A toy firm sells building sets to shops and to after-school robot clubs. It needs a remote-control excavator that children from six build from peg-and-ring blocks and then drive across a floor. Clubs strip the sets every week and rebuild them as something else. Pieces must therefore go together by hand, come apart undamaged, be useful in other builds, and be replaceable one at a time. The digging arm is there for its looks and lifts nothing. The hand control and the radio software are a separate job; the receiver belongs to the vehicle.

It runs indoors on wood, tile and short carpet, up ramps made of books and between chair legs. It gets held, stalled and dropped. Children change builds, but only an adult with a screwdriver may reach the cells.

The maker has its own moulding, toolroom, printing and packing shops. It has regular suppliers of pressings, turned and die-cast parts, springs, wire, rubber goods, small motors, fasteners and circuit boards.

| Need | Target or limit |
|---|---|
| Volume | 50,000 a year |
| Block system to match | 7 mm square grid, 4.0 mm holes, pegs 3 mm long, blocks 6 mm thick with their edge 5 mm from the outer holes, 5.6 mm axle holes |
| Size, ready to drive | at most 320 long, 140 wide, 210 mm high |
| Mass with cells | at most 350 g |
| Supply | 6 V from household cells, 2.5 W in play, 1.5 h a set |
| Speed on the level | at least 0.25 m/s |
| Turning circle over everything | at most 550 mm |
| Ramp | 15 degrees |
| Free height underneath | at least 4 mm |
| Hold of one peg | 10 to 20 N, still so after 100 builds |
| Safety | EN 71-1, EN IEC 62115 |

# The design

**What the floor and the child ask for**

At the 350 g limit the vehicle weighs 3.4 N. A 15 degree ramp takes 3.43 x sin 15 = 0.89 N of push. The harder case is a child holding a wheel while the motor runs: the whole gear train must stand the stalled motor. The cells, the receiver and the drives are the heavy things, so I put them at the tail, close to the driven axle. About 70% of the weight should then rest there.

**Turning inside 550 mm**

One drive motor with steered front wheels is the obvious choice. On a 98 mm wheelbase with 30 degrees of lock, the middle of the rear axle runs on a 170 mm radius. The scoop reaches about 227 mm ahead of that axle and 67 mm to the side, so it sweeps a circle of about 655 mm. Meeting 550 mm would take 48 degrees of lock.

Two rear wheels with a motor each can turn the vehicle about the middle of their axle. The scoop then sweeps about 475 mm, and there is no steering linkage.

The price is that the front wheels scrub sideways. They carry about 1 N. At a friction of 0.4 that is 0.4 N x 98 mm = 39 N mm, or 0.38 N at each rear tyre, 51 mm from the centre line. This needs 8 mN m a wheel. The front wheels are hard ABS so that they slide, and the rear ones wear soft tyres so that they grip.

**Where the boom stands**

A boom on the centre line would stand ahead of the cab. That puts its foot at least 58 mm further forward and makes the vehicle at least 348 mm long. Beside the cab it fits in 290 mm, and the scoop brings the width to 125 mm. The upper floor and cab move one pitch to the left to make room.

The mast rises seven holes, then leans 45 degrees. Two strips splice it to an arm that turns down to the scoop. Even if all 22 g of boom hung at the scoop, 160 mm out, the moment would be 35 N mm. The two pegs between angle and mast, 14 mm apart, would take 2.5 N each. The angle's foot tips over an edge 5 mm from its two pegs, which share a pull of 35 / 5 = 7 N and hold about 28.

**A peg that survives a hundred builds**

A peg that is tight all round depends on every tenth of its diameter. Mine is 3.9 mm, loose in the 4.0 mm hole, with two lands 0.8 mm wide that measure 4.09 mm across. They spring the hole's ring slightly oval. I estimate 14 N a peg.

Most blocks have a 1.2 mm middle web, a 1.1 mm rim and a 6.2 mm ring round each 4.0 mm hole. They part on the web, so the pegs lie in the parting plane and their lands need no draft.

The deck is three equal plates of 3 x 21 holes, not one tray, because clubs can reuse plates. They stand 28 mm apart, four pitches, so the six lower pegs of each cross beam find two holes in every plate.

**Eighty to one inside a tyre**

A 130-size motor gives 13,500 rpm free and 2.8 mN m stalled. Five stages of 10:24 teeth make 79.6:1. That gives 170 rpm, or 0.35 m/s on a 40 mm tyre. At 0.9 a stage the stalled torque is 2.8 x 79.6 x 0.59 = 130 mN m. The ramp needs 0.89 N x 20 mm / 2 = 9 mN m a wheel, against 35 rated.

Four stages of about 10:30 would save a gear. With these walls and clearances, though, the larger wheels push the case's rear corners 22 mm from the axle. That is outside the tyre, and the case would lift the tyres when the nose climbs a wall. With 24 teeth the corners stay at 19.3 mm.

The clusters alternate between two fixed 2 mm pins, 8.5 mm apart, so three equal clusters and one wider one do the work. In the last mesh 130 N mm / 6 mm = 22 N acts on a 4.4 mm face. With a form factor of 0.32 that is 22 / (4.4 x 0.5 x 0.32) = 31 MPa in acetal, which yields near 65. The jolt of a sudden stop must still be calculated.

The output shaft runs on its pin and in the cover's boss. Two flats drive the hub, and two lands hold it with an estimated 32 N, so a child can pull the wheel off. The motors lie across the vehicle, tail to tail, with 1.8 mm between their shaft ends. Pegs above and below let one case serve both sides.

**Front axles that a hand can fit**

A bracket under each deck edge carries an acetal stub axle. A bush stops on the axle's step and leaves 0.3 mm of end play; the wheel follows. The 4.5 mm bush also keeps the wheel clear of the deck's side pegs.

The bracket's foot is 10 mm wide, and the wheel's middle lies 11.1 mm outside its edge. Three pegs let go at 3 x 14 x 5 / 11.1 = 19 N on the wheel. The wheel's normal load is about 0.5 N.

**Cells, receiver and leads**

Four AA cells weigh about 46 g more than four AAA cells. On a 300 g vehicle that leaves 4 g for a larger box, so I take AAA. They lie in one row under a door with one captive screw. The receiver board sits beside them under a fixed lid.

Each motor has its own transistor bridge and a resettable fuse, which holds the 0.25 A of rated torque and trips at 0.5 A. A stall draws 0.6 to 0.7 A. The power button only switches a transistor's gate, so a small 0.1 A switch is enough.

Each motor lead is a red and a black core in a clear sleeve with a keyed plug. It slides into a slit in the gear case with its motor, and a tongue on the cap pinches it against a pull.

**What 50,000 sets a year ask of the shapes**

All the plastic pieces that we make ourselves are injection moulded:
- ABS for blocks, cases, hubs and the box.
- Acetal for gears and stub axles.
- HDPE for the bushes, TPE for the tyres.

Only the angle needs a slide. The contacts are stamped from 0.4 mm spring steel and nickel plated; the cell springs are coiled. Motors, pins, screws, switch, lamp, plugs and cells are bought.

**Building and mending it**

The factory closes the motor blocks and the box. In each block the pins are pressed into the empty case first. Then come the motor with its lead and the cap, then the gears one by one, and the cover.

The child joins deck and beams, then adds motor blocks and wheels, front axles, upper floor and cab, boom, box and plugs. Any block, wheel or motor unit can be replaced alone. Only the cells, the box and the motor blocks need a screwdriver.

**Check against the brief**

| Target | Verdict |
|---|---|
| 50,000 a year | not shown: the processes suit it, but machine hours and cost have to be worked out |
| Block system | grid holes, pegs and axle holes met; plates, beams, mast and arm also keep the 6 mm and 5 mm; strips, angles, arcs, cab walls and risers have their own thickness or edges, a miss that the buyer has yet to be asked about |
| Size | met: about 290 x 125 x 180 mm, rear lead included, within 320 x 140 x 210 |
| Mass | met by estimate: 300 g |
| 6 V, 2.5 W, 1.5 h | 6 V met; at 1.2 V a cell the rest needs 2.5 x 1.5 / 4.8 = 0.78 Ah, more than alkaline AAA cells usually give at 0.5 A: likely missed, to be tested; if so, AA cells must be fitted, with a larger box and mass saved elsewhere |
| Speed | met at 6 V: 0.35 m/s free, 0.26 at rated torque; under 6 x 0.25 / 0.35 = 4.3 V missed even when free, so the ratio must come down; with tired cells to be tested |
| Turning circle | met: about 475 mm |
| Ramp | torque met; tyre grip to be tested |
| Free height | met: 5.5 mm against 4, under the front lower pegs of the motor blocks |
| Peg hold, 100 builds | 14 N estimated; 10 to 20 N allows 0.064 to 0.129 mm of grip, so holes and lands need tolerances to suit; to be tested |
| Safety | captive door screw provided; both standards to be tested |
| Parting by hand | a motor block's pegs hold 4 x 14 = 56 N; to be tried with children |
| Drops | not shown; pegs, cases and axles to be tested |

These weak spots remain, all open but the nose-down stance:
- A hard push on a front wheel unpegs its bracket or the strip above it. Both need a second row of pegs further in.
- The box overhangs the deck by 33 mm, and with the deck held, about 11 N on its rear edge rocks it off its risers; two more must be added.
- About 0.7 N down on the scoop's lip unpegs the boom from the deck: (28 N x 5 mm - 35 N mm) / 160 mm. The angle's foot must reach further forward.
- Unequal wheels and axle heights leave the vehicle 2 degrees nose down.
- There is no clutch, so a held wheel relies on the fuse. At 4.8 V a stall can draw only 0.48 A, so the fuse must trip lower.

design.py (build123d, millimetres) builds the pieces and their assembly, and ends with product, the parts list, where each made piece names the folder of its shop programs. Its other words: bodies: what moves as one, the first standing still; joins: how the copies of a body hold; joints: a tree, each at 0 in the pose drawn; holds_by: the pair that keeps a setting, or hand, or load; stops: copies that meet at the end of a range; couples: gears, screws, belts and cables; rolls: how it runs on the floor; springs: their two ends; cables: drawn only; order: each copy with the way it comes from, and how far; show: about six seconds of the product at work; along: threaded on before the wire is fixed; yearly: how many are made in a year; spec: the ratings, loads, sizes and flows of such a product; drives: what moves each axis. Part 1 of 2:

FILE: design.py
"""Remote-control excavator built from peg-and-ring blocks: two geared rear wheels, a receiver box, a cab and a fixed boom."""

from functools import cache
from math import acos, asin, atan, cos, degrees, hypot, pi, radians, sin, tan

from build123d import *


# ---------------------------------------------------------------- The block system
P = 7  # grid
EDGE, THICK, RIM, WEB = 5, 6, 1.1, 1.2  # outer hole to edge; a block's thickness, rim and middle web
HOLE, RING = 4, 6.2
SHAFT_HOLE, SHAFT_RING = 5.6, 8.4
GRIP, SLIP = 0.09, 0.1  # a peg's two lands are over its hole's size, the rest of it under
LAND_W, LAND_L, LAND_RAMP = 0.8, 2, 0.5  # they spring the ring oval: about 14 N a peg
PEG, PEG_L, LEAD = HOLE - SLIP, 3, 0.4
GROOVE_W, GROOVE_L, PEG_POCKET = 1.4, 2.1, 1.6
DRAFT = 0.5
DECK_HOLES, FLOOR_HOLES, BEAM_HOLES = 21, 11, 11
STRIP_EDGE, STRIP_T, STRIP_WEB, STRIP_NOTCH = 4.9, 4.5, (1.3, 2.5), 9
SOCKET = PEG_L + 0.2
ARC_R, ARC_SEAT, ARC_END = 34, 33.5, 6.5  # middle radius; centre to the row of holes; end face to the end hole
ELBOW, LEAN = 0.75 * P, 45  # mast: bend to the next hole; lean of the boom
ANGLE_FOOT, ANGLE_BACK = 4.1, 5.5  # angle: outer corner to the first peg of each leg
ANGLE_WEB, ANGLE_RIB = 2, 4.2
WALL_T, WALL_UP, WALL_DOWN = 3, 3.4, 25  # cab wall: thickness; roof holes to its top and bottom edges
RISER_H = 4

# ---------------------------------------------------------------- Wheels
TYRE_D, HUB_D, HUB_W, TYRE_INSET, TYRE_RIBS = 40, 33.5, 9, 0.1, 72
HUB_BEAD, TYRE_STRETCH = 0.6, 0.8  # keep the tyre on; its bore is 2.4% under the rim
HUB_RECESS, HUB_RECESS_DEPTH = 10, 4
WHEEL_D, WHEEL_W, TREADS, TREAD_L = 36, 13, 12, 4
WHEEL_WALL, WHEEL_WAIST = 1.6, -2  # wall; where the bore grips most
AXLE_DROP, BEARING_L, BEARING_D, AXLE_PLAY = 5, 2 * EDGE, 9.8, 0.3
JOURNAL_D, JOURNAL_L = 6.8, BEARING_L + AXLE_PLAY  # the bush stops on its step, which sets the end play
BUSH_D, BUSH_L, AXLE_L, AXLE_HEAD = 9, 4.5, 23, (9, 1.5)
BRACKET_PEGS = (-P, 0, 2 * P)

# ---------------------------------------------------------------- Motor block (x forward, z outboard, origin on the axle in the plane of the pegs)
CASE_FRONT, CASE_H, CASE_WALL, CASE_R = 20, 22, 1.25, 2.5
CASE_BACK, CASE_PEGS = -17, (-P, 0, P, 2 * P)  # rear corners and pegs lie inside the tyre, which stays on the floor when the nose climbs a wall
CASE_IN, CASE_OUT = -12, 3.7  # the faces for the motor cap and the gear cover
BULKHEAD = (-5.5, -4.2)  # leaves 1.8 between the shaft ends of the two motors
LID_T, DOME_R, DOME_Z, BOSS_D, BOSS_Z = 1.3, 7, 10.4, 7.4, 11.6
BLISTER_D, BLISTER_H = 4, 1  # room in the cover for the end of the motor's shaft
POST_D, POST_INSET, PILOT, CLEAR, DOWEL = 4.4, 2.4, 1.65, 2.2, 2
FRONT_POST, REAR_POST, POST_Y, CAP_SCREW_X = CASE_FRONT - POST_INSET, CASE_BACK + POST_INSET, CASE_H / 2 - POST_INSET, -4
COVER_SCREWS = [(FRONT_POST, -POST_Y), (REAR_POST, POST_Y)]
COVER_DOWELS = [(FRONT_POST, POST_Y), (REAR_POST, -POST_Y)]
CAP_SCREWS = [(CAP_SCREW_X, POST_Y), (CAP_SCREW_X, -POST_Y)]
CAP_DOWELS = [(REAR_POST, POST_Y), (REAR_POST, -POST_Y)]
LEAD_Y = -5  # where the lead enters the front wall
CORE_D, PINCH, SLIT_W, SLIT_X = 1.2, 1, 2.7, 16.2  # its two cores, the gap that holds them, and their slit, which is open toward the cap
MODULE, PINION, WHEEL, SHIFT, BACKLASH, STAGES = 0.5, 10, 24, 0.25, 0.1, 5
CENTRES = MODULE * (PINION + WHEEL) / 2
RATIO = (WHEEL / PINION) ** STAGES
FACE, LAST_CLUSTER_FACE, LAST_FACE = 1.7, 2, 4.4  # a stalled wheel puts 5 N a mm on the last two wheels, 31 MPa in their roots
GEAR_Z, GEAR_GAP, END_PLAY = -3.5, 0.5, 0.15
GEAR_HUB_R, RECESS_R, GATE_RECESS, OUTPUT_RECESS = 2, 4.1, 0.6, 1.4
GEAR_STEP = FACE + GEAR_GAP
CLUSTER_L, LAST_CLUSTER_L = 2 * GEAR_STEP - END_PLAY, LAST_CLUSTER_FACE + GEAR_GAP + LAST_FACE
OUTPUT_Z = GEAR_Z + (STAGES - 2) * GEAR_STEP + LAST_CLUSTER_FACE + GEAR_GAP
OUTPUT_NOSE = LAST_CLUSTER_FACE - FACE  # reaches down to the cluster under the output gear
THRUST_Z = OUTPUT_Z + LAST_FACE + END_PLAY  # the cover's thrust face over the last cluster
PINION_D, PINION_L, PINION_GAUGE = 6, 3.5, 0.3  # the motor's pinion passes the hole for the motor's nose
PIN, PIN_L, PIN_PLAY, PIN_GRIP, PIN_LEAD = 2, 18, 0.1, 0.02, 0.3
AXLE_PIN_Z, COUNTER_PIN_Z = BULKHEAD[0], -6.4  # both are pressed into the empty case: one flush with the bulkhead, one to the floor of its hole
SHAFT_D, SEAT_D, SHAFT_FLATS, HUB_Z = 5, 4.8, 3.7, 11.9
MOTOR_D, MOTOR_FLATS, MOTOR_L, MOTOR_PLAY = 20.1, 15.1, 25, 0.2  # FA-130 can
MOTOR_NOSE, MOTOR_TAIL, MOTOR_SHAFT, MOTOR_SHAFT_L = (6.15, 1.7), (10, 2.3), 9.4, 38
TAG_X, TAG_Z, CHANNEL = 3.2, -22.5, (8, 9.4)  # solder tags and the wire channel over them

# ---------------------------------------------------------------- Receiver box (x forward, y along it, z = 0 under its rings)
BOX_W, BOX_L, BOX_H, BOX_R, BOX_WALL, BOX_DRAFT = 55, 86, 20, 5, 1.6, 1
LID_SEAM, DOOR_SEAM, SEAM_Y, SEAM_GAP = 9, 12.3, -18.4, 0.15
UNDER, FLOOR, END_ROW = 2.5, 4.4, 38.8
BOX_SCREWS = [(x * 2.5 * P, y) for x in (-1, 1) for y in (-END_ROW, -3 * P)]
LIP_H, LIP_INSET, LIP_END, LIP_DRAFT, LIP_PLAY = 1.2, 0.9, -20.5, 10, 0.1  # the base's lip centres the lid and backs its seam
DOOR_SCREW, DOOR_SEAT, DOOR_BOSS = (0, 39), 18, DOOR_SEAM + SEAM_GAP
BOX_SCREW_L, DOOR_SCREW_L = 8, 10
NECK_D, NECK_L, CAPTIVE_HOLE, THREAD_ROOM = 1.5, 6, 1.8, 2.6  # the door's screw is run through its hole once; undone, its thread lies in a pocket of the door, clear of the post
BOARD_W, BOARD_L, BOARD_T, BOARD_Y = 50, 23, 1.2, -29.7
BOARD_PINS, BOARD_SLOT = [(s * 22.6, -21.5) for s in (-1, 1)], 2.8  # two dowels of the base, in a hole and a slot
BOARD_Z = LID_SEAM - BOARD_T
SCREW_SEAT, SCREW_WELL = BOARD_Z - 1.4, HOLE + 0.03  # with its draft a well has a socket's size at a peg's lands, and grips them
BUTTON, BUTTON_D, BUTTON_TOP, BUTTON_TRAVEL = (8, -26.5), 6, 25, 2.2
LATCHED, BUTTON_PLAY, BUTTON_FLANGE, BUTTON_ROOM = 1.5, 0.3, 7.6, 19.7  # where the switch locks; free room at both ends of the stroke
SWITCH_W, SWITCH_H, STEM, STEM_TOP = 7, 7, (3, 2), 21
BUTTON_Z = LID_SEAM + SWITCH_H + BUTTON_TRAVEL + BUTTON_PLAY
SWITCH_PINS = [(x, y) for x in (-2.5, 2.5) for y in (-2, 0, 2)]
LAMP, LAMP_HOLE = (-4, -29.5), 3.3
SPACER_D, SPACER_L = 4, 8  # stands the lamp upright under its hole
LAMP_Z = LID_SEAM + SPACER_L
HEADER = 2.54  # pitch of the standard pin header
PLUG_Y, PLUG_X, PLUG_L, PLUG_WINDOW, HEADER_X = -31, 20.8, 14, 10, 16.76
KEY_W, KEY_H, KEY_PLAY = 0.8, 1, 0.3  # the rib on a plug, which passes a notch over its window
CELL_D, CELL_L, CELL_PITCH, CELL_Z = 10.3, 44.3, 11, 9.8  # IEC R03 (AAA)
SADDLE_D, SADDLE_Z = 10.6, 9.9  # takes the largest cell, 10.5
BAY, BAY_WALL, BAY_TOP = (-16.4, 34.2), 1.4, 14.5
CONTACT_T, CONTACT_H, SLOT, SLOT_RIB = 0.4, 9.6, 0.5, 1.3
DOVETAIL = [(0, SLOT_RIB / 2), (SLOT, SLOT_RIB / 2), (0.75, 1.1), (1, 1.1)]  # half of a rib that holds the contacts; only a cell's pip reaches past it
SPRING_D, SPRING_WIRE, SPRING_FREE = 5.5, 0.5, 8
SPRING_L = BAY[1] - BAY[0] - 2 * CONTACT_T - CELL_L

# ---------------------------------------------------------------- The build (x forward from the deck's front holes, z up from its underside)
LANE = 4 * P  # deck plates, centre to centre
SIDE = 5 * P  # outer rows of holes
FRONT_BEAM, REAR_BEAM, MAST_X, REAR_AXLE, BOX_X = -4 * P, -14 * P, -9 * P, -18 * P, -21.5 * P
CAB_Y = P
SCOOP_TURN, LIP_TURN = 37, -3
FRONT_AXLE_Z, REAR_AXLE_Z = -STRIP_T - AXLE_DROP, -CASE_H / 2
WHEELBASE, AXLE_STEP = FRONT_BEAM - REAR_AXLE, FRONT_AXLE_Z - REAR_AXLE_Z
RAKE = atan(AXLE_STEP / WHEELBASE) + asin((TYRE_D - WHEEL_D) / 2 / hypot(WHEELBASE, AXLE_STEP))  # it stands nose down on its unequal wheels
STANCE = Pos(0, 0, TYRE_D / 2 + REAR_AXLE * sin(RAKE) - REAR_AXLE_Z * cos(RAKE)) * Rot(0, degrees(RAKE), 0)
WHEEL_TURN = 14

UP = (Align.CENTER, Align.CENTER, Align.MIN)


# ================================================================ Shared features
def level(z):
    return Plane.XY.offset(z)


def row(count):
    """Places of count holes on the grid, about their middle."""
    return [(i - (count - 1) / 2) * P for i in range(count)]


@cache
def lands(bore, start, end):
    """Two narrow lands along x, in the plane z = 0, that grip a bore."""
    r = (bore + GRIP) / 2
    with BuildPart() as part:
        with BuildSketch():
            Polygon((start, 0), (start, r), (end, r), (end + LAND_RAMP, r - GRIP - SLIP), (end + LAND_RAMP, 0), align=None)
        revolve(axis=Axis.X)
        Box(4 * end, 2 * bore, LAND_W, mode=Mode.INTERSECT)
    return part.part


@cache
def peg(cored=True):
    """A peg along +x from a block's edge, grooved on both sides to just short of its tip."""
    with BuildPart() as part:
        with BuildSketch(Plane.YZ.offset(-RIM / 2)):
            Circle(PEG / 2)
        extrude(amount=PEG_L + RIM / 2)
        chamfer(part.faces().sort_by(Axis.X)[-1].edges(), LEAD)
        add(lands(HOLE, -RIM / 2, LAND_L))
        if cored:
            with Locations(*[(0, 0, side * (WEB + PEG) / 2) for side in (-1, 1)]):
                Box(2 * GROOVE_L, GROOVE_W, PEG, mode=Mode.SUBTRACT)
    return part.part


@cache
def post(d, down, up, draft=DRAFT):
    """A round post that narrows both ways from z = 0; with a negative draft, a bore between two core pins."""
    slope = tan(radians(draft))
    with BuildPart() as part:
        with BuildSketch(Plane.XZ):
            Polygon((0, -down), (d / 2 - down * slope, -down), (d / 2, 0), (d / 2 - up * slope, up), (0, up), align=None)
        revolve(axis=Axis.Z)
    return part.part


def cored(d, depth):
    """The room of a core pin that enters at z = 0 from either side and narrows to its tip."""
    return post(d, depth, depth)


@cache
def lead_in(d, size=PIN_LEAD):
    """The chamfer at the mouth of a bore, which may run either way from z = 0."""
    return post(d + 2 * size, 2 * size, 2 * size, 45)


def pegs_at(origin, along, normal, steps):
    """Pegs on the edge beside the holes that lie the given steps from origin; directions in degrees."""
    return [Pos(*origin) * Rot(0, 0, along) * Pos(i * P, 0) * Rot(0, 0, normal - along) * Pos(EDGE, 0) for i in steps]


def block(outline, holes, pegs, shaft_holes=(), ribs=()):
    """Any block: a rim round a middle web, a ring round each hole, pegs on the parting line."""
    holes = [h for h in holes if h not in shaft_holes]
    with BuildPart() as part:
        extrude(outline, amount=THICK / 2, both=True, taper=DRAFT)
        for side in (Plane.XY, Plane.XY.reverse()):
            with BuildSketch() as pocket:
                add(outline)
                offset(amount=-RIM, kind=Kind.INTERSECTION)
            extrude(Pos(side.z_dir * WEB / 2) * pocket.sketch, amount=THICK / 2, dir=side.z_dir, taper=-DRAFT, mode=Mode.SUBTRACT)
        for place, length, width in ribs:
            with Locations(place):
                Box(length, width, THICK)
        for places, ring in ((holes, RING), (shaft_holes, SHAFT_RING)):
            if places:
                with Locations(*places):
                    add(post(ring, THICK / 2, THICK / 2))
        for places, bore in ((holes, HOLE), (shaft_holes, SHAFT_HOLE)):
            if places:
                with Locations(*places):
                    Hole(bore / 2)
        with Locations(*pegs):
            add(peg())
    return part.part


def plate(long, wide, shaft_holes=(), firsts=(0, 1, 1, 0)):
    """A straight block. firsts: the hole that has the first peg on the -y, +y, +x and -x edge; by default opposite edges are staggered."""
    xs, ys = row(long), row(wide)
    south, north, east, west = firsts
    pegs = pegs_at((xs[0], ys[0]), 0, -90, range(south, long, 2)) + pegs_at((xs[0], ys[-1]), 0, 90, range(north, long, 2))
    pegs += pegs_at((xs[-1], ys[0]), 90, 0, range(east % wide, wide, 2)) + pegs_at((xs[0], ys[0]), 90, 180, range(west, wide, 2))
    with BuildSketch() as outline:
        Rectangle(2 * (xs[-1] + EDGE), 2 * (ys[-1] + EDGE))
    return block(outline.sketch, [(x, y) for x in xs for y in ys], pegs, shaft_holes)


def polar(length, angle, start=(0, 0)):
    return (start[0] + length * cos(radians(angle)), start[1] + length * sin(radians(angle)))


def bent_outline(first, second, angle):
    """Two legs from a bend at the origin: one along -x, one along angle."""
    mitre = EDGE / cos(radians(angle / 2))
    tip = polar(second, angle)
    corners = [(-first, -EDGE), polar(mitre, angle / 2 - 90), polar(EDGE, angle - 90, tip), polar(EDGE, angle + 90, tip), polar(mitre, angle / 2 + 90), (-first, EDGE)]
    with BuildSketch() as outline:
        Polygon(*corners, align=None)
    return outline.sketch


# ================================================================ Blocks
def make_deck_plate():
    return plate(DECK_HOLES, 3)


def make_floor_plate():
    return plate(FLOOR_HOLES, 3)


def make_cross_beam():
    return plate(BEAM_HOLES, 1, [(0, 0)])


def make_short_beam():
    return plate(5, 1)


def make_panel():
    return plate(5, 3, [(0, P)])


def make_roof():
    return plate(5, 5, firsts=(0, 0, 1, 1))


def make_mast():
    foot = [(-ELBOW - i * P, 0) for i in range(6, -1, -1)]
    head = [polar(ELBOW + i * P, -LEAN) for i in range(5)]
    pegs = pegs_at(foot[0], 0, 90, (0, 2, 4, 6)) + pegs_at(foot[0], 0, -90, (1, 3, 5)) + pegs_at(foot[0], 0, 180, (0,))
    pegs += pegs_at(head[0], -LEAN, 90 - LEAN, (0, 2, 4)) + pegs_at(head[0], -LEAN, -90 - LEAN, (1, 3)) + pegs_at(head[0], -LEAN, -LEAN, (4,))
    ties = [(Pos(*polar(1.1, way)) * Rot(0, 0, way), 3, WEB) for way in (180, -LEAN)]
    return block(bent_outline(ELBOW + 6 * P + EDGE, ELBOW + 4 * P + EDGE, -LEAN), foot + head, pegs, [foot[3], head[2]], ties)


def make_arm():
    long = [((i - 10) * P, 0) for i in range(11)]
    short = [(0, -i * P) for i in range(1, 5)]
    pegs = pegs_at(long[0], 0, 90, range(0, 11, 2)) + pegs_at(long[0], 0, -90, (1, 3, 5, 7)) + pegs_at(long[0], 0, 180, (0,))
    pegs += pegs_at((0, 0), -90, 0, (0, 2, 4)) + pegs_at((0, 0), -90, 180, (2, 4)) + pegs_at((0, 0), -90, -90, (4,))
    return block(bent_outline(10 * P + EDGE, 4 * P + EDGE, -90), long + short, pegs, [long[4], short[1]])


def make_arc():
    with BuildSketch() as outline:
        Circle(ARC_R + EDGE)
        Circle(ARC_R - EDGE, mode=Mode.SUBTRACT)
        Rectangle(2 * ARC_R, 2 * ARC_R, align=Align.MIN, mode=Mode.INTERSECT)
    holes = [(ARC_END, ARC_SEAT), (ARC_SEAT, ARC_END)] + [polar(s, 135, polar(ARC_SEAT, 45)) for s in row(3)]
    ribs = [(place, ARC_END - RIM, RIM) for s in (-2.5, 2.5) for place in (Pos(ARC_END / 2, ARC_SEAT + s), Pos(ARC_SEAT + s, ARC_END / 2) * Rot(0, 0, 90))]
    return block(outline.sketch, holes, [Pos(0, ARC_R) * Rot(0, 0, 180)], ribs=ribs)


def strip(count):
    """An adapter strip: sockets on z = 0, a peg over every other one, and two notched corners for a fingernail."""
    xs, (low, high) = row(count), STRIP_WEB
    length, width = 2 * (xs[-1] + STRIP_EDGE), 2 * EDGE
    with BuildPart() as part:
        with BuildSketch(level(high)) as outline:
            Rectangle(length, width)
        extrude(amount=STRIP_T - high, taper=DRAFT)
        extrude(level(high) * outline.sketch_local, amount=-high, taper=DRAFT)
        for z, way in ((high, STRIP_T), (low, -STRIP_T)):
            with BuildSketch(level(z)):
                Rectangle(length - 2 * RIM, width - 2 * RIM)
            extrude(amount=way, taper=-DRAFT, mode=Mode.SUBTRACT)
        with Locations(*[(s * length / 2, -s * width / 2, high) for s in (-1, 1)]):
            Box(2 * STRIP_NOTCH, width, STRIP_T, align=UP, mode=Mode.SUBTRACT)
        with Locations(*[(x, 0, high) for x in xs]):
            add(post(RING, high, STRIP_T - high))
        with Locations(*[Pos(x, 0, STRIP_T) * Rot(0, -90, 0) for x in xs[::2]]):
            add(peg(False))
        with Locations(*[(x, 0) for x in xs[1::2]]):
            Hole(HOLE / 2)
        with Locations(*[(x, 0) for x in xs[::2]]):
            Cylinder(HOLE / 2, SOCKET, align=UP, mode=Mode.SUBTRACT)
            Cylinder(PEG_POCKET / 2, STRIP_T + PEG_L - WEB, align=UP, mode=Mode.SUBTRACT)  # cores the peg
    return part.part


def make_long_strip():
    return strip(7)


def make_short_strip():
    return strip(5)


def make_angle():
    """Foot along +x with its pegs down, back along +z with its pegs toward -x."""
    foot, back = ANGLE_FOOT + 2.5 * P, ANGLE_BACK + 2.5 * P
    with BuildPart() as part:
        with BuildSketch(Plane.XZ):
            Polygon((0, 0), (foot, 0), (foot, ANGLE_RIB), (ANGLE_RIB + 0.3, ANGLE_RIB), (ANGLE_RIB, back), (0, back), align=None)
            chamfer(vertices().filter_by(lambda v: max(v.X, v.Y) > foot - 1 and min(v.X, v.Y) > 1), 1)
        extrude(amount=EDGE, both=True)
        with BuildSketch():
            Rectangle(4 * foot, 2 * EDGE)
        extrude(amount=back, taper=DRAFT, mode=Mode.INTERSECT)
        with BuildSketch(level(ANGLE_WEB)):
            with Locations((ANGLE_WEB + 0.2, 0)):
                Rectangle(foot, 2 * (EDGE - 1.9), align=(Align.MIN, Align.CENTER))
        extrude(amount=back, taper=-DRAFT, mode=Mode.SUBTRACT)
        with Locations(*[Pos(ANGLE_FOOT + s, 0, 0) * Rot(0, 90, 0) for s in (0, 2 * P)], *[Pos(0, 0, ANGLE_BACK + s) * Rot(0, 0, 180) for s in (0, 2 * P)]):
            add(peg(False))
        with Locations((ANGLE_FOOT + P, 0)):
            Hole(1.25)
    return part.part


def make_cab_wall():
    """Origin at the middle roof hole."""
    width, window = 2 * (2 * P + EDGE), (-WALL_DOWN + 1.6, -WALL_UP)
    with BuildPart() as part:
        with BuildSketch():
            with Locations((0, (WALL_UP - WALL_DOWN) / 2)):
                RectangleRounded(width, WALL_UP + WALL_DOWN, 1)
        extrude(amount=WALL_T / 2, both=True, taper=DRAFT)
        for side in (-1, 1):
            with BuildSketch(level(side * WEB / 2)):
                with Locations((0, sum(window) / 2)):
                    RectangleRounded(width - 3.2, window[1] - window[0], 0.5)
            extrude(amount=side * WALL_T, taper=-DRAFT, mode=Mode.SUBTRACT)
        with Locations(*[(x, -2 * P) for x in row(5)]):
            add(post(RING, WALL_T / 2, WALL_T / 2))
        with Locations(*[Pos(x, -WALL_DOWN) * Rot(0, 0, -90) for x in row(5)[::2]]):
            add(peg())
        Box(2 * width, 2 * width, WALL_T, mode=Mode.INTERSECT)
        with Locations(*[(x, -2 * P) for x in row(5)], *[(x, 0) for x in row(5)[::2]]):
            Hole(HOLE / 2)
    return part.part


def make_riser():
    with BuildPart() as part:
        with BuildSketch():
            Rectangle(2 * P, RISER_H)
        extrude(amount=THICK / 2, both=True, taper=DRAFT)
        for side in (-1, 1):
            with BuildSketch(level(side * WEB / 2)):
                Rectangle(2 * P - 2 * WEB, RISER_H - 2 * WEB)
            extrude(amount=side * THICK, taper=-DRAFT, mode=Mode.SUBTRACT)
        with Locations(*[Pos(x, s * RISER_H / 2) * Rot(0, 0, s * 90) for x in row(2) for s in (-1, 1)]):
            add(peg())
    return part.part


# ================================================================ Wheels and the front axle
def make_axle_bracket():
    """Origin on the axle; a foot as wide as its strip, with three pegs, over a plain bearing. Only the toe is seen."""
    under, heel, toe = AXLE_DROP - 2.2, BRACKET_PEGS[0] - 2.5, BRACKET_PEGS[-1] + 2.5
    with BuildPart() as part:
        with BuildSketch():
            Polygon((heel, under), (-5.5, under), (-3.5, under - 2), (3.5, under - 2), (5.5, under), (toe - 1, under), (toe, AXLE_DROP - 1), (toe, AXLE_DROP), (heel, AXLE_DROP), align=None)
        extrude(amount=BEARING_L / 2, both=True, taper=DRAFT)
        add(post(BEARING_D, BEARING_L / 2, BEARING_L / 2))
        with Locations(*[Pos(x, AXLE_DROP) * Rot(0, 0, 90) for x in BRACKET_PEGS]):
            add(peg())
        add(post(JOURNAL_D + AXLE_PLAY, BEARING_L / 2, BEARING_L / 2, -DRAFT), mode=Mode.SUBTRACT)
    return part.part


def make_stub_axle():
    """Along +x from under its head: journal, step, and a seat with the pegs' lands for bush and wheel."""
    r, (head_d, head_t), pocket = (SHAFT_HOLE - SLIP) / 2, AXLE_HEAD, 5.4
    with BuildPart() as part:
        with BuildSketch():
            Polygon((-head_t - 0.1, 0), (-head_t, head_d / 2), (0, head_d / 2), (0, JOURNAL_D / 2), (JOURNAL_L, JOURNAL_D / 2), (JOURNAL_L, r),
                    (AXLE_L - LEAD, r), (AXLE_L, r - LEAD), (AXLE_L, 0), align=None)
        revolve(axis=Axis.X)
        add(lands(SHAFT_HOLE, BEARING_L, AXLE_L - 1.5))
        for side in (-1, 1):
            with BuildSketch(level(side * 0.8)):
                with Locations(*[(AXLE_L / 2 + x - 0.3, 0) for x in row(3)]):
                    SlotOverall(pocket, 2)
            extrude(amount=side * JOURNAL_D / 2, taper=-1, mode=Mode.SUBTRACT)
    return part.part


def make_bush():
    with BuildPart() as part:
        add(post(BUSH_D, BUSH_L / 2, BUSH_L / 2))
        Hole(SHAFT_HOLE / 2)
    return part.part


def dimples(radius, z, turn):
    """Places of the two small dimples in a wheel's face."""
    return [Pos(*polar(radius, turn + a), z) for a in (0, 180)]


def make_front_wheel():
    """Outer face up; two staggered rows of tread pockets beside a plain band, hollow behind."""
    r, half, tread = WHEEL_D / 2, WHEEL_W / 2, 1.2
    with BuildPart() as part:
        add(post(WHEEL_D, half, half, 1))
        chamfer(part.faces().filter_by(Plane.XY).edges(), LEAD)
        for side, start in ((1, 0), (-1, 180 / TREADS)):
            with BuildSketch(level(side * (half - TREAD_L))):
                with PolarLocations(r, TREADS, start):
                    Rectangle(2 * tread, 4.4)
            extrude(amount=side * half, taper=-1, mode=Mode.SUBTRACT)
        with BuildSketch(level(half - WHEEL_WALL)):
            Circle(r - tread - WHEEL_WALL)
        extrude(amount=-WHEEL_W, taper=-1, mode=Mode.SUBTRACT)
        with BuildSketch(level(half - WHEEL_WALL)):
            Circle(SHAFT_RING / 2)
        extrude(amount=WHEEL_WALL - WHEEL_W, taper=DRAFT)
        with BuildSketch(level(half - WHEEL_WALL)):
            with PolarLocations(P, 4):
                Circle(RING / 2 + 0.1)
        extrude(amount=WHEEL_WALL - THICK, taper=DRAFT)
        with BuildSketch(level(half - WHEEL_WALL)):
            with PolarLocations(r / 2 + 1, 4, 45):
                Rectangle(r - 6, 1.3)  # ribs
        extrude(amount=-THICK, taper=1)
        with Locations((0, 0, WHEEL_WAIST)):
            add(post(SHAFT_HOLE, WHEEL_W, WHEEL_W, -DRAFT), mode=Mode.SUBTRACT)
        with PolarLocations(P, 4):
            Hole(HOLE / 2)
        with Locations(*dimples(9.5, half + 0.9, 45)):
            Sphere(1.5, mode=Mode.SUBTRACT)
    return part.part


def double_d(diameter, flats):
    with BuildSketch() as section:
        Circle(diameter / 2)
        Rectangle(diameter, flats, mode=Mode.INTERSECT)
    return section.sketch


def rim_line(diameter, inset=0):
    """The hub's rim with its bead, as (radius, z)."""
    r, mid = diameter / 2, HUB_W / 2
    return [(r - 0.05, inset), (r, mid - 1.8), (r + HUB_BEAD, mid - 0.7), (r + HUB_BEAD, mid + 0.7), (r, mid + 1.8), (r - 0.05, HUB_W - inset)]


def make_hub():
    """Inner side on z = 0; it is pushed onto the output shaft by hand, up to the shoulder. The shaft's lands hold it and the flats drive it, without draft."""
    inside, floor = HUB_W - WHEEL_WALL, HUB_W - HUB_RECESS_DEPTH
    with BuildPart() as part:
        with BuildSketch(Plane.XZ):
            Polygon(*rim_line(HUB_D), (HUB_RECESS / 2, HUB_W), (HUB_RECESS / 2 - 0.1, floor), (0, floor), (0, 0), (4, 0), (4.1, floor - WHEEL_WALL), (6.4, floor - WHEEL_WALL), (6.5, inside),
                    (HUB_D / 2 - WHEEL_WALL, inside), (HUB_D / 2 - WHEEL_WALL + 0.1, 0), align=None)
        revolve(axis=Axis.Z)
        with BuildSketch(level(inside)):
            with PolarLocations(hypot(P, P), 4):
                Circle(RING / 2)
        extrude(amount=WHEEL_WALL - THICK, taper=DRAFT)
        with BuildSketch(level(inside)):
            with PolarLocations(10.8, 4, 45):
                Rectangle(9.6, WEB)  # ribs
        extrude(amount=-4, taper=DRAFT)
        with PolarLocations(hypot(P, P), 4):
            Hole(HOLE / 2)
        with BuildSketch():
            add(double_d(SEAT_D + SLIP, SHAFT_FLATS + SLIP))  # clear of the flats, so that the shaft's two lands can spring the boss oval
        extrude(amount=HUB_W, mode=Mode.SUBTRACT)
        with Locations(*dimples(8.3, HUB_W + 0.9, 135)):
            Sphere(1.4, mode=Mode.SUBTRACT)
    return part.part


def make_tyre():
    """Its bore as moulded; the hub stretches it."""
    r, low, high, shoulder = TYRE_D / 2, TYRE_INSET, HUB_W - TYRE_INSET, 0.6
    with BuildPart() as part:
        with BuildSketch(Plane.XZ):
            Polygon(*rim_line(HUB_D - TYRE_STRETCH, TYRE_INSET)[::-1], (r - shoulder, low), (r, low + shoulder), (r, high - shoulder), (r - shoulder, high), align=None)
        revolve(axis=Axis.Z)
        with BuildSketch():
            with PolarLocations(TYRE_D / 2, TYRE_RIBS):
                Polygon((-0.55, -0.2), (0.1, -0.5), (0.1, 0.5), (-0.55, 0.2), align=None)
        extrude(amount=HUB_W, mode=Mode.SUBTRACT)
    return part.part


# ================================================================ Motor block
def teeth(count, shift, turn=0, outside=None):
    """Involute teeth of 20 degrees with fully rounded roots, one of them on the +x axis before turn."""
    angle, pitch = radians(20), MODULE * count / 2
    base, root = pitch * cos(angle), pitch - MODULE * (1.25 - shift)
    tip = outside / 2 if outside else pitch + MODULE * (1 + shift)
    involute = lambda a: tan(a) - a
    half = (MODULE * (pi / 2 + 2 * shift * tan(angle)) - BACKLASH / 2) / (2 * pitch) + involute(angle)
    flank = [(r, degrees(half - involute(acos(base / r)))) for r in (base + (tip - base) * f for f in (0, 0.15, 0.4, 0.7, 1))]
    foot, step = flank[0][1], 360 / count
    with BuildSketch() as outline:
        with BuildLine():
            for a in (turn + k * step for k in range(count)):
                Spline(*[polar(r, a - w) for r, w in flank])
                Line(polar(tip, a - flank[-1][1]), polar(tip, a + flank[-1][1]))
                Spline(*[polar(r, a + w) for r, w in flank[::-1]])
                ThreePointArc(polar(base, a + foot), polar(root, a + step / 2), polar(base, a + step - foot))
        make_face()
    return outline.sketch


def make_motor_pinion():
    """Pressed on before the motor goes in, down to a gauge blade on the motor's nose, with the shaft backed at its tail."""
    with BuildPart() as part:
        extrude(teeth(PINION, SHIFT, outside=PINION_D), amount=PINION_L)
        Hole((PIN - 2 * PIN_GRIP) / 2)
        add(lead_in(PIN - 2 * PIN_GRIP), mode=Mode.SUBTRACT)
    return part.part


def cluster(face, length):
    with BuildPart() as part:
        extrude(teeth(WHEEL, -SHIFT, 180 / WHEEL), amount=face)
        extrude(teeth(PINION, SHIFT), amount=length)
        with BuildSketch():
            Circle(RECESS_R)
            Circle(GEAR_HUB_R, mode=Mode.SUBTRACT)
        extrude(amount=GATE_RECESS, mode=Mode.SUBTRACT)
        Hole((PIN + PIN_PLAY) / 2)
        add(lead_in(PIN + PIN_PLAY), mode=Mode.SUBTRACT)
    return part.part


def make_cluster_gear():
    return cluster(FACE, CLUSTER_L)


def make_last_cluster():
    return cluster(LAST_CLUSTER_FACE, LAST_CLUSTER_L)


def make_output_gear():
    """The last wheel with the white output shaft; it drops onto the axle pin, and runs on that and in the cover's boss."""
    shoulder, seat, end = (HUB_Z - OUTPUT_Z + z for z in (0, HUB_W - HUB_RECESS_DEPTH, HUB_W + 1.5))
    web_top = LAST_FACE - OUTPUT_RECESS
    with BuildPart() as part:
        extrude(teeth(WHEEL, -SHIFT, 180 / WHEEL), amount=LAST_FACE)
        with Locations((0, 0, 0), (0, 0, LAST_FACE)):
            add(cored(2 * RECESS_R, OUTPUT_RECESS), mode=Mode.SUBTRACT)
        with Locations((0, 0, OUTPUT_RECESS)):
            add(post(2 * GEAR_HUB_R, OUTPUT_RECESS + OUTPUT_NOSE, 1))
        with Locations((0, 0, web_top)):
            add(post(SHAFT_D, 1, shoulder - web_top))
        extrude(level(shoulder) * double_d(SEAT_D, SHAFT_FLATS), amount=seat - shoulder)
        extrude(level(seat) * double_d(SEAT_D, SHAFT_FLATS), amount=end - seat, taper=DRAFT)
        chamfer(part.faces().sort_by(Axis.Z)[-1].edges(), LEAD)
        with Locations(Plane((0, 0, shoulder), x_dir=(0, 0, 1), z_dir=(0, 1, 0)).location):
            add(lands(SEAT_D + SLIP, 0, seat - shoulder - 2 * LAND_RAMP))
        with Locations((0, 0, -OUTPUT_NOSE)):
            Cylinder((PIN + PIN_PLAY) / 2, AXLE_PIN_Z + PIN_L + GEAR_GAP - OUTPUT_Z + OUTPUT_NOSE, align=UP, mode=Mode.SUBTRACT)
            add(lead_in(PIN + PIN_PLAY), mode=Mode.SUBTRACT)
    return part.part


def case_outline(inset=0):
    with BuildSketch() as outline:
        with Locations(((CASE_FRONT + CASE_BACK) / 2, 0)):
            RectangleRounded(CASE_FRONT - CASE_BACK - 2 * inset, CASE_H - 2 * inset, CASE_R - inset)
    return outline.sketch


def case_room(posts):
    """The inside of the case, less the screw posts that stand against its walls."""
    with BuildSketch() as room:
        add(case_outline(CASE_WALL))
        for x, y in posts:
            corner = x in (FRONT_POST, REAR_POST)
            with Locations((x + corner * POST_D / 2 * x / abs(x), y + POST_D / 2 * y / abs(y))):
                RectangleRounded(POST_D * (1 + corner), 2 * POST_D, POST_D / 2 - 0.3, mode=Mode.SUBTRACT)
    return room.sketch


@cache
def lead_slit():
    """Through front wall and bulkhead, from the cap's face up to the plane of the pegs: the lead slides in with its motor."""
    with BuildPart() as part:
        with BuildSketch():
            with Locations((SLIT_X, LEAD_Y)):
                Rectangle(CASE_FRONT + 1 - SLIT_X, SLIT_W, align=(Align.MIN, Align.CENTER))
        extrude(amount=CASE_IN, taper=-DRAFT)
    return part.part


def make_gear_case():
    """Gears lie outboard of its bulkhead, the motor inboard. Pegs above and below let it serve either side."""
    low, high = BULKHEAD
    with BuildPart() as part:
        for end in (CASE_OUT, CASE_IN):
            extrude(case_outline(), amount=end, taper=DRAFT)
        for end in (2, CASE_IN):
            with BuildSketch():
                with Locations(*[(CASE_FRONT, s * (CASE_H / 2 - 1.3)) for s in (-1, 1)]):
                    Rectangle(5.4, 2.5)  # ledges that guard the lead
            extrude(amount=end, taper=DRAFT)
        extrude(level(high) * case_room(COVER_SCREWS + COVER_DOWELS), amount=CASE_OUT - high, taper=-DRAFT, mode=Mode.SUBTRACT)
        extrude(level(low) * case_room(CAP_SCREWS + CAP_DOWELS), amount=CASE_IN - low, taper=-DRAFT, mode=Mode.SUBTRACT)
        # Seats of the two pins; the second cluster stands on a half post, which keeps clear of the first one's teeth
        with Locations((0, 0, high)):
            Cylinder(GEAR_HUB_R, GEAR_Z - END_PLAY / 2 - high, align=UP)
        with Locations((-CENTRES, 0, high)):
            add(post(POST_D, high - COUNTER_PIN_Z + WEB, GEAR_Z + GEAR_STEP - END_PLAY / 2 - high))
        with BuildSketch(level(high)):
            with Locations((-CENTRES, 0)):
                Rectangle(POST_D, 2 * POST_D, align=(Align.MIN, Align.CENTER))
        extrude(amount=-high, taper=-DRAFT, mode=Mode.SUBTRACT)
        with Locations((-CENTRES, 0, COUNTER_PIN_Z), (0, 0, AXLE_PIN_Z)):
            Cylinder((PIN - PIN_GRIP) / 2, PIN_L, align=UP, mode=Mode.SUBTRACT)
        with Locations((CENTRES, 0)):
            Hole((MOTOR_NOSE[0] + PIN_PLAY) / 2)
        with Locations((CENTRES, 0, low)):
            add(lead_in(MOTOR_NOSE[0] + PIN_PLAY), mode=Mode.SUBTRACT)
        add(lead_slit(), mode=Mode.SUBTRACT)
        for places, z, d, depth in ((COVER_SCREWS, CASE_OUT, PILOT, 8.5), (CAP_SCREWS, CASE_IN, PILOT, 6), (COVER_DOWELS, CASE_OUT, DOWEL + 0.15, 8.5), (CAP_DOWELS, CASE_IN, DOWEL + 0.15, 6)):
            with Locations(*[(x, y, z) for x, y in places]):
                add(cored(d, depth), mode=Mode.SUBTRACT)
        with Locations(*[Pos(x, s * CASE_H / 2) * Rot(0, 0, s * 90) for x in CASE_PEGS for s in (-1, 1)]):
            add(peg())
    return part.part


@cache
def dowel(length=2.5):
    with BuildPart() as part:
        Cylinder(DOWEL / 2, length, align=UP)
        chamfer(part.faces().sort_by(Axis.Z)[-1].edges(), 0.3)
    return part.part


@cache
def dome(grow):
    """The room over the last gears, or grown by its wall."""
    with BuildPart() as part:
        with BuildSketch(level(CASE_OUT)):
            with Locations((-CENTRES / 2, 0)):
                SlotCenterToCenter(CENTRES, 2 * (DOME_R + grow))
        extrude(amount=DOME_Z + grow - CASE_OUT, taper=1)
        fillet(part.faces().sort_by(Axis.Z)[-1].edges(), 0.3 + grow)
    return part.part


def make_gear_cover():
    """Its dome lies behind the wheel and carries the output bearing."""
    with BuildPart() as part:
        extrude(level(CASE_OUT) * case_outline(0.05), amount=LID_T, taper=2)
        add(dome(RIM))
        with BuildSketch(level(CASE_OUT)):
            with Locations((CENTRES, 0)):
                Circle(BLISTER_D / 2 + RIM)
        extrude(amount=BLISTER_H + RIM, taper=2)
        with Locations((CENTRES, 0, CASE_OUT)):
            add(cored(BLISTER_D, BLISTER_H), mode=Mode.SUBTRACT)
        add(dome(0), mode=Mode.SUBTRACT)
        with Locations((0, 0, DOME_Z)):
            add(post(BOSS_D, DOME_Z - THRUST_Z + OUTPUT_RECESS, BOSS_Z - DOME_Z))
        with Locations((-CENTRES, 0, DOME_Z)):
            add(post(POST_D, DOME_Z - THRUST_Z, COUNTER_PIN_Z + PIN_L + 1.5 - DOME_Z))
        with Locations((-CENTRES, 0, COUNTER_PIN_Z + 0.3)):
            Cylinder((PIN + PIN_PLAY) / 2, PIN_L, align=UP, mode=Mode.SUBTRACT)
        with Locations((-CENTRES, 0, THRUST_Z)):
            add(lead_in(PIN + PIN_PLAY), mode=Mode.SUBTRACT)
        Hole(SHAFT_D / 2 + 0.1)
        with Locations(*COVER_SCREWS):
            Hole(CLEAR / 2)
        with Locations(*[Pos(x, y, CASE_OUT) * Rot(180, 0, 0) for x, y in COVER_DOWELS]):
            add(dowel())
    return part.part


def motor_room(grow):
    """The motor's can with the wire channel along the flat next to the slit."""
    with BuildSketch() as room:
        with Locations((CENTRES, 0)):
            add(double_d(MOTOR_D + 2 * grow, MOTOR_FLATS + 2 * grow))
            RectangleRounded(CHANNEL[0] + 2 * grow, CHANNEL[1] + grow, 0.5 + grow, align=(Align.CENTER, Align.MAX))
    return room.sketch


def make_motor_cap():
    tail, back = BULKHEAD[0] - MOTOR_L - MOTOR_PLAY, CENTRES - MOTOR_D / 2
    with BuildPart() as part:
        extrude(level(CASE_IN) * case_outline(0.1), amount=-LID_T, taper=2)
        extrude(level(CASE_IN) * motor_room(1.5), amount=tail - LID_T - CASE_IN, taper=0.8)
        with BuildSketch(level(CASE_IN - LID_T)):
            with Locations(*[((CASE_BACK + back) / 2 + 1, s * POST_Y / 2) for s in (-1, 1)]):
                Rectangle(back - CASE_BACK, WEB)  # ribs stiffen the flange behind its screws
        extrude(amount=-4, taper=1)
        extrude(level(CASE_IN) * motor_room(0.3), amount=tail - CASE_IN, taper=DRAFT, mode=Mode.SUBTRACT)
        with BuildSketch(level(CASE_IN)):
            with Locations((CASE_FRONT - 0.15, LEAD_Y)):
                Rectangle(CASE_WALL, SLIT_W, align=(Align.MAX, Align.CENTER))  # a tongue closes the slit and pinches the lead against a pull
        extrude(amount=-PINCH - CASE_IN, taper=DRAFT)
        with Locations((CENTRES, 0)):
            Hole((MOTOR_TAIL[0] + MOTOR_PLAY) / 2)
        with Locations(*CAP_SCREWS):
            Hole(CLEAR / 2)
        with Locations(*[(x, y, CASE_IN) for x, y in CAP_DOWELS]):
            add(dowel())
    return part.part


def make_motor():
    """130-size can, front face on z = 0."""
    with BuildPart() as part:
        extrude(double_d(MOTOR_D, MOTOR_FLATS), amount=-MOTOR_L)
        Cylinder(MOTOR_NOSE[0] / 2, MOTOR_NOSE[1], align=UP)
        with Locations((0, 0, -MOTOR_L - MOTOR_TAIL[1])):
            Cylinder(MOTOR_TAIL[0] / 2, MOTOR_TAIL[1], align=UP)
        with Locations(*[(s * TAG_X, -MOTOR_FLATS / 2, TAG_Z) for s in (-1, 1)]):
            Box(0.4, 3.2, 3)
        Hole(PIN / 2 + 0.02)
    return part.part


def make_motor_shaft():
    with BuildPart() as part:
        with Locations((0, 0, MOTOR_SHAFT - MOTOR_SHAFT_L)):
            Cylinder(PIN / 2, MOTOR_SHAFT_L, align=UP)
        chamfer(part.edges().filter_by(GeomType.CIRCLE), 0.3)
    return part.part


def make_capacitor():
    with BuildPart() as part:
        Cylinder(1.7, 1.4, rotation=(90, 0, 0))
        Cylinder(0.25, 2 * TAG_X - 0.4, rotation=(0, 90, 0))
    return part.part


def make_pin():
    with BuildPart() as part:
        Cylinder(PIN / 2, PIN_L, align=UP)
        chamfer(part.edges().filter_by(GeomType.CIRCLE), 0.2)
    return part.part


def screw(length, captive=False):
    """Pan-head tapping screw, 2 mm; a captive one has a blunt tip and a plain neck under its head."""
    shank = [(0.7, -length), (1, 0.4 - length), (1, -NECK_L), (NECK_D / 2, -NECK_L), (NECK_D / 2, 0)] if captive else [(0.2, -length), (1, 1.6 - length), (1, 0)]
    with BuildPart() as part:
        with BuildSketch(Plane.XZ):
            Polygon((0, -length), *shank, (1.9, 0), (1.9, 0.95), (1.3, 1.65), (0, 1.65), align=None)
        revolve(axis=Axis.Z)
        with Locations(*[Pos(0, 0, 1.65) * Rot(0, 0, a) for a in (0, 90)]):
            Box(2, 0.45, 1.8, mode=Mode.SUBTRACT)
    return part.part


# ================================================================ Receiver box
@cache
def box_body(inset=0):
    """The box's outside, or with an inset the room under lid and door."""
    with BuildPart() as part:
        for end in (BOX_H - inset, inset):
            with BuildSketch(level(LID_SEAM)):
                Rectangle(BOX_W - 2 * inset, BOX_L - 2 * inset)
            extrude(amount=end - LID_SEAM, taper=BOX_DRAFT)
        fillet([e for e in part.edges().filter_by(Axis.Y) if abs(e.center().Z - LID_SEAM) > 1], BOX_R - inset)
        if not inset:
            fillet([e for e in part.edges() if abs(e.center().Y) > BOX_L / 2 - 1 and abs(e.center().Z - LID_SEAM) > 0.1], 0.6)
    return part.part


def box_part(y0, y1, z0, z1):
    """The space that one of the three shells takes."""
    return Solid.make_box(2 * BOX_W, y1 - y0, z1 - z0, Plane((-BOX_W, y0, z0)))


def lip(play=0):
    """The base's lip before it is hollowed, or with play the lid's rebate."""
    with BuildPart() as part:
        with BuildSketch(level(LID_SEAM)):
            with Locations((0, LIP_END + play)):
                Rectangle(BOX_W - 2 * (LIP_INSET - play), BOX_L / 2 + LIP_END - LIP_INSET + 2 * play, align=(Align.CENTER, Align.MAX))
        extrude(amount=LIP_H + 2 * play, taper=LIP_DRAFT)
    return part.part


def plug_windows():
    with BuildPart() as part:
        with BuildSketch(level(LID_SEAM)):
            with Locations(*[(s * BOX_W / 2, PLUG_Y) for s in (-1, 1)]):
                Rectangle(3 * BOX_WALL, PLUG_WINDOW)
        extrude(amount=DOOR_SEAM - LID_SEAM)
        with Locations(*[(s * BOX_W / 2, PLUG_Y + s * HEADER / 2, LID_SEAM) for s in (-1, 1)]):
            Box(3 * BOX_WALL, KEY_W + 2 * KEY_PLAY, HEADER + KEY_H + KEY_PLAY, align=UP)
    return part.part


def cell_places():
    return [(i - 1.5) * CELL_PITCH for i in range(4)]


def make_box_base():
    rings = [(x, y) for x in row(6) for y in (-END_ROW, *row(9), END_ROW)]
    with BuildPart() as part:
        add(box_body())
        add(box_part(-BOX_L, SEAM_Y + SEAM_GAP, LID_SEAM, BOX_H), mode=Mode.SUBTRACT)
        add(box_part(-BOX_L, BOX_L, DOOR_SEAM, BOX_H), mode=Mode.SUBTRACT)
        add(lip())
        add(plug_windows(), mode=Mode.SUBTRACT)
        with BuildSketch(level(FLOOR)):
            RectangleRounded(BOX_W - 2 * BOX_WALL - 0.2, BOX_L - 2 * BOX_WALL - 0.2, 0.5)
        extrude(amount=BOX_H, taper=-DRAFT, mode=Mode.SUBTRACT)
        with BuildSketch(level(UNDER)):
            Rectangle(6 * P + 3, 2 * BOX_L)
        extrude(amount=-BOX_H, taper=-3, mode=Mode.SUBTRACT)
        with Locations(*[(x, y, UNDER) for x, y in rings]):
            add(post(RING, UNDER, 0.5))
        with Locations(*[at for at in rings if at not in BOX_SCREWS]):
            Cylinder(HOLE / 2, SOCKET, align=UP, mode=Mode.SUBTRACT)
        # The cell bay: end walls, slots for the contacts, saddles
        for face, way, ribs in ((BAY[0], 1, (-2, -1, 1, 2)), (BAY[1], -1, (-2, 0, 2))):
            with BuildSketch(level(FLOOR)):
                with Locations((0, face - way * BAY_WALL / 2)):
                    Rectangle(BOX_W - 2 * BOX_WALL - 0.6, BAY_WALL)
                with Locations(*[Pos(k * CELL_PITCH, face) * Rot(0, 0, way * 90) for k in ribs]):
                    Polygon(*[(x, -y) for x, y in DOVETAIL], *DOVETAIL[::-1], align=None)
            extrude(amount=BAY_TOP - FLOOR, taper=DRAFT)
            with Locations((0, face - way * BAY_WALL / 2, FLOOR)):
                Box(BOX_W - 2, BAY_WALL - 0.2, DOOR_SEAM - FLOOR, align=UP)
        with BuildSketch(Plane.XZ):
            with Locations((0, FLOOR)):
                Rectangle(BOX_W - 2, CELL_Z - FLOOR - 2, align=(Align.CENTER, Align.MIN))
            with Locations(*[(x, SADDLE_Z) for x in cell_places()]):
                Circle(SADDLE_D / 2, mode=Mode.SUBTRACT)
        saddle = extrude(amount=0.6, both=True, mode=Mode.PRIVATE)
        with Locations(*[(0, sum(BAY) / 2 + s * 12, 0) for s in (-1, 1)]):
            add(saddle)
        # Seats and dowels for the board, and the door's post
        with Locations(*[(x, y, FLOOR) for x, y in BOX_SCREWS]):
            add(post(RING + 0.3, 0.5, BOARD_Z - FLOOR))
        with Locations(*[(x, y + way * 3, FLOOR) for (x, y), way in zip(BOX_SCREWS, (-1, 1, -1, 1))]):
            Box(3.6, 1.6, BOARD_Z - FLOOR - 0.3, align=UP)
        with BuildSketch(level(FLOOR)):
            with Locations(BUTTON):
                Rectangle(WEB, SWITCH_W)  # backs the board under the switch
        extrude(amount=BOARD_Z - 0.1 - FLOOR, taper=DRAFT)
        with Locations(*[(x, y, FLOOR) for x, y in BOARD_PINS]):
            add(dowel(LID_SEAM + 1 - FLOOR))
        with Locations(*BOX_SCREWS):
            add(cored(SCREW_WELL, SCREW_SEAT), mode=Mode.SUBTRACT)
            Hole(CLEAR / 2)
        with Locations((*DOOR_SCREW, FLOOR)):
            add(post(POST_D, 0.5, DOOR_BOSS - FLOOR))
            with Locations((0, -0.3, 0)):
                Box(WEB, 7, DOOR_SEAM - FLOOR, align=UP)
        with Locations((*DOOR_SCREW, DOOR_BOSS)):
            add(cored(PILOT + 0.05, DOOR_BOSS - FLOOR - 1), mode=Mode.SUBTRACT)
            add(lead_in(PILOT + 0.05), mode=Mode.SUBTRACT)
    return part.part


def make_box_lid():
    under = BOX_H - BOX_WALL
    with BuildPart() as part:
        add(box_body())
        add(box_body(BOX_WALL), mode=Mode.SUBTRACT)
        add(box_part(-BOX_L, SEAM_Y - SEAM_GAP, LID_SEAM + SEAM_GAP, BOX_H), mode=Mode.INTERSECT)
        add(lip(LIP_PLAY), mode=Mode.SUBTRACT)
        with BuildSketch(level(under + 0.5)):
            with Locations(*BOX_SCREWS):
                Circle(POST_D / 2)
            with Locations(*[(x, y - 2.2) for x, y in BOX_SCREWS[::2]]):
                Rectangle(POST_D - 0.8, 2)  # ties the end posts to the wall
        extrude(amount=LID_SEAM + LIP_H + 2 * LIP_PLAY - under - 0.5, taper=DRAFT)
        with Locations(*[(x, y, LID_SEAM) for x, y in BOX_SCREWS]):
            Cylinder(POST_D / 2 - 0.1, 2 * LIP_H, align=UP)
            add(cored(PILOT + 0.05, under - LID_SEAM - 0.5), mode=Mode.SUBTRACT)
            add(lead_in(PILOT + 0.05), mode=Mode.SUBTRACT)
        with BuildSketch(level(BOX_H - 0.3)):
            with Locations((0, -36)):
                Circle(4.5)
            with Locations((-7.5, -25)):
                RectangleRounded(19, 6.5, 2)
        extrude(amount=1, mode=Mode.SUBTRACT)
        with Locations((*BUTTON, BOX_H - 0.5)):
            Cylinder(5.25, 2.1, align=UP)
        fillet(part.faces().sort_by(Axis.Z)[-1].edges(), 1.2)
        with Locations(BUTTON):
            Hole(BUTTON_D / 2 + BUTTON_PLAY)
        with Locations((*BUTTON, under - 1)):
            Cylinder(BUTTON_FLANGE / 2 + BUTTON_PLAY, BUTTON_ROOM - under + 1, align=UP, mode=Mode.SUBTRACT)
        with Locations(LAMP):
            Hole(LAMP_HOLE / 2)
        with Locations((*LAMP, under)):
            add(lead_in(LAMP_HOLE, 0.5), mode=Mode.SUBTRACT)
        add(plug_windows(), mode=Mode.SUBTRACT)
    return part.part

def make_battery_door():
    under = BOX_H - BOX_WALL
    with BuildPart() as part:
        add(box_body())
        add(box_body(BOX_WALL), mode=Mode.SUBTRACT)
        add(box_part(SEAM_Y + SEAM_GAP, BOX_L, DOOR_SEAM + SEAM_GAP, BOX_H), mode=Mode.INTERSECT)
        with Locations(*[(s * P, SEAM_Y, under - 0.1) for s in (-1, 1)]):
            Box(6, 4, 1.2, align=(Align.CENTER, Align.CENTER, Align.MAX))  # tabs under the lid
            with Locations((0, 2, 0)):
                Box(6, 4 - 2 * SEAM_GAP, 2.4)
        with BuildSketch(level(under)):
            with Locations(*[(0, sum(BAY) / 2 + s * 12) for s in (-1, 1)]):
                Rectangle(6 * P, WEB)  # hold the cells down
        extrude(amount=SADDLE_Z + SADDLE_D / 2 + 0.1 - under, taper=1)
        for radius, end in ((3.7, DOOR_SEAT - WEB), (2.8, DOOR_BOSS)):
            with BuildSketch(level(under + 0.5)):
                with Locations(DOOR_SCREW):
                    Circle(radius)
            extrude(amount=end - under - 0.5, taper=1)
        with Locations((*DOOR_SCREW, DOOR_BOSS)):
            add(cored(THREAD_ROOM, DOOR_SEAT - WEB - DOOR_BOSS), mode=Mode.SUBTRACT)
        with Locations((*DOOR_SCREW, BOX_H)):
            CounterBoreHole(CAPTIVE_HOLE / 2, 2.6, BOX_H - DOOR_SEAT)
        with BuildSketch(level(BOX_H - 0.5)):
            with Locations((0, 12.5)):
                RectangleRounded(38.5, 10.5, 0.5)  # label recess
        extrude(amount=1, mode=Mode.SUBTRACT)
    return part.part


def make_button():
    """Its flange lies on z = 0 and keeps it under the lid; the switch's own stops end its stroke."""
    height = BUTTON_TOP - BUTTON_Z
    with BuildPart() as part:
        with BuildSketch():
            Circle(BUTTON_D / 2)
        extrude(amount=height, taper=DRAFT)
        fillet(part.faces().sort_by(Axis.Z)[-1].edges(), 0.8)
        Cylinder(BUTTON_FLANGE / 2, BUTTON_ROOM - BUTTON_PLAY - BUTTON_Z, align=UP)
        Box(BUTTON_D + 2 * BUTTON_PLAY, 2 * BUTTON_FLANGE, 2 * height, mode=Mode.INTERSECT)  # flats keep the gate mark off the lid
        Box(STEM[0] - PIN_GRIP, STEM[1] - PIN_GRIP, STEM_TOP - BUTTON_Z, align=UP, mode=Mode.SUBTRACT)
        Cylinder(0.85, height - 1.5, align=UP, mode=Mode.SUBTRACT)
    return part.part


def contact_outline(cells, tag):
    """A contact plate across one or two cells, foot on y = 0; two barbs bite the ribs of its slots."""
    half = (cells * CELL_PITCH - SLOT_RIB) / 2
    side = [(half - 0.5, 0), (half - 0.1, 0.6), (half - 0.1, 5), (half + 0.1, 7), (half + 0.1, 8), (half - 0.2, 8.3), (half - 0.2, CONTACT_H)]
    side += [(1.8, CONTACT_H), (1.8, CONTACT_H + 3.4)] if tag else []
    return side + [(-x, y) for x, y in side[::-1]]


TAG_HOLE = (1.2, CONTACT_H + 1.6)


def make_link_contact():
    with BuildPart() as part:
        with BuildSketch():
            Polygon(*contact_outline(2, False), align=None)
        extrude(amount=CONTACT_T)
    return part.part


def make_end_contact():
    with BuildPart() as part:
        with BuildSketch():
            Polygon(*contact_outline(1, True), align=None)
            with Locations((0, TAG_HOLE[1])):
                Circle(TAG_HOLE[0] / 2, mode=Mode.SUBTRACT)
        extrude(amount=CONTACT_T)
    return part.part


def make_cell_spring():
    with BuildPart() as part:
        Cylinder(SPRING_D / 2, SPRING_L, align=UP)
        Hole(SPRING_D / 2 - SPRING_WIRE)
    return part.part


def make_cell():
    r = CELL_D / 2
    with BuildPart() as part:
        with BuildSketch(Plane.XZ):
            Polygon((0, 0), (r - 0.4, 0), (r, 0.5), (r, CELL_L - 1.7), (r - 0.4, CELL_L - 1.2), (1.85, CELL_L - 1.2), (1.85, CELL_L), (0, CELL_L), align=None)
        revolve(axis=Axis.Z)
    return part.part


SOCKET_PINS = [(s * HEADER_X, PLUG_Y + s * k * HEADER) for s in (1, -1) for k in (0, 1)]
LAMP_PINS = [(LAMP[0] + s * HEADER / 2, LAMP[1]) for s in (-1, 1)]
SUPPLY_PINS = [(-10.5, -29.6), (16.2, -25.2)]  # minus, plus


def make_receiver_board():
    """The bare board, drawn in the box's x and y."""
    with BuildPart() as part:
        with BuildSketch():
            with Locations((0, BOARD_Y)):
                RectangleRounded(BOARD_W, BOARD_L, 1)
            with Locations(BOARD_PINS[1]):
                SlotOverall(BOARD_SLOT, CLEAR, mode=Mode.SUBTRACT)
            for places, d in ((BOX_SCREWS + BOARD_PINS[:1], CLEAR), (SOCKET_PINS, 1), (LAMP_PINS, 0.9), (SUPPLY_PINS, 0.85), ([(BUTTON[0] + x, BUTTON[1] + y) for x, y in SWITCH_PINS], 0.8)):
                with Locations(*places):
                    Circle(d / 2, mode=Mode.SUBTRACT)
        extrude(amount=BOARD_T)
    return part.part


def make_switch():
    with BuildPart() as part:
        Box(SWITCH_W, SWITCH_W, SWITCH_H, align=UP)
        with Locations((0, 0, 1)):
            Box(STEM[0] + 0.1, STEM[1] + 0.1, SWITCH_H, align=UP, mode=Mode.SUBTRACT)
        with Locations(*[(x, y, -2.4) for x, y in SWITCH_PINS]):
            Cylinder(0.3, 2.4, align=UP)
    return part.part


def make_switch_stem():
    with BuildPart() as part:
        with Locations((0, 0, 1 + BUTTON_TRAVEL)):
            Box(*STEM, STEM_TOP - LID_SEAM - 1 - BUTTON_TRAVEL, align=UP)
        chamfer(part.faces().sort_by(Axis.Z)[-1].edges(), 0.3)
    return part.part


def make_lamp():
    with BuildPart() as part:
        Cylinder(1.5, 5.2, align=UP)
        fillet(part.faces().sort_by(Axis.Z)[-1].edges(), 1.4)
        Cylinder(1.9, 1, align=UP)
        with Locations(*[(s * HEADER / 2, 0, 0) for s in (-1, 1)]):
            Cylinder(0.3, LAMP_Z - BOARD_Z + 1.2, align=(Align.CENTER, Align.CENTER, Align.MAX))
    return part.part


def make_lamp_spacer():
    with BuildPart() as part:
        Cylinder(SPACER_D / 2, SPACER_L, align=UP)
        with Locations(*[(s * HEADER / 2, 0) for s in (-1, 1)]):
            Hole(0.4)
    return part.part


def make_socket():
    """Right-angle pin header, its first leg on the z axis, pins toward +x."""
    with BuildPart() as part:
        with Locations((PLUG_X - HEADER_X - HEADER / 2, HEADER / 2, 0)):
            Box(HEADER, 2 * HEADER, HEADER, align=UP)
        with BuildSketch(Plane.XZ):
            Polygon((-0.32, -2.4), (0.32, -2.4), (0.32, 1), (9.8, 1), (9.8, 1.64), (-0.32, 1.64), align=None)
        leg = extrude(amount=0.32, both=True, mode=Mode.PRIVATE)
        with Locations((0, 0, 0), (0, HEADER, 0)):
            add(leg)
    return part.part


def make_plug():
    """Three-way crimp housing; its rib and the blind third way key it."""
    with BuildPart() as part:
        Box(PLUG_L, 3 * HEADER, HEADER, align=(Align.MIN, Align.CENTER, Align.CENTER))
        with Locations((PLUG_L / 2, HEADER / 2, HEADER / 2)):
            Box(PLUG_L, KEY_W, KEY_H, align=UP)
        with Locations((0, 0, 0), (0, HEADER, 0)):
            Box(12.4, 0.62, 0.62, mode=Mode.SUBTRACT)
            with Locations((PLUG_L, 0, 0)):
                Box(6, 1.7, 1.7, mode=Mode.SUBTRACT)
        with Locations(*[(8, y, HEADER / 2) for y in (-HEADER, 0, HEADER)]):
            Box(4, 1.5, 0.6, mode=Mode.SUBTRACT)
    return part.part


# ================================================================ Where the pieces stand
X, Y, Z = Vector(1, 0, 0), Vector(0, 1, 0), Vector(0, 0, 1)


def place(origin, x=X, y=Y):
    """A place given by where a piece's own x and y point."""
    return Plane(origin, x_dir=x, z_dir=x.cross(y)).location


def side_view(x, y, z):
    """x forward, y up, z to the vehicle's right."""
    return STANCE * place((x, y, z), X, Z)


DECK_TOP = THICK
BEAM_TOP = DECK_TOP + 2 * EDGE
FLOOR_TOP = BEAM_TOP + THICK
BACK_Z = FLOOR_TOP + STRIP_T + P + EDGE  # middle of the cab's back panel
BACK_FACE = REAR_BEAM + THICK / 2
ROOF_UNDER = BACK_Z + P + ANGLE_BACK
ROOF_X, ROOF_Z = BACK_FACE + ANGLE_FOOT + 2 * P, ROOF_UNDER + THICK / 2
HALF_CAB = 2 * P + EDGE
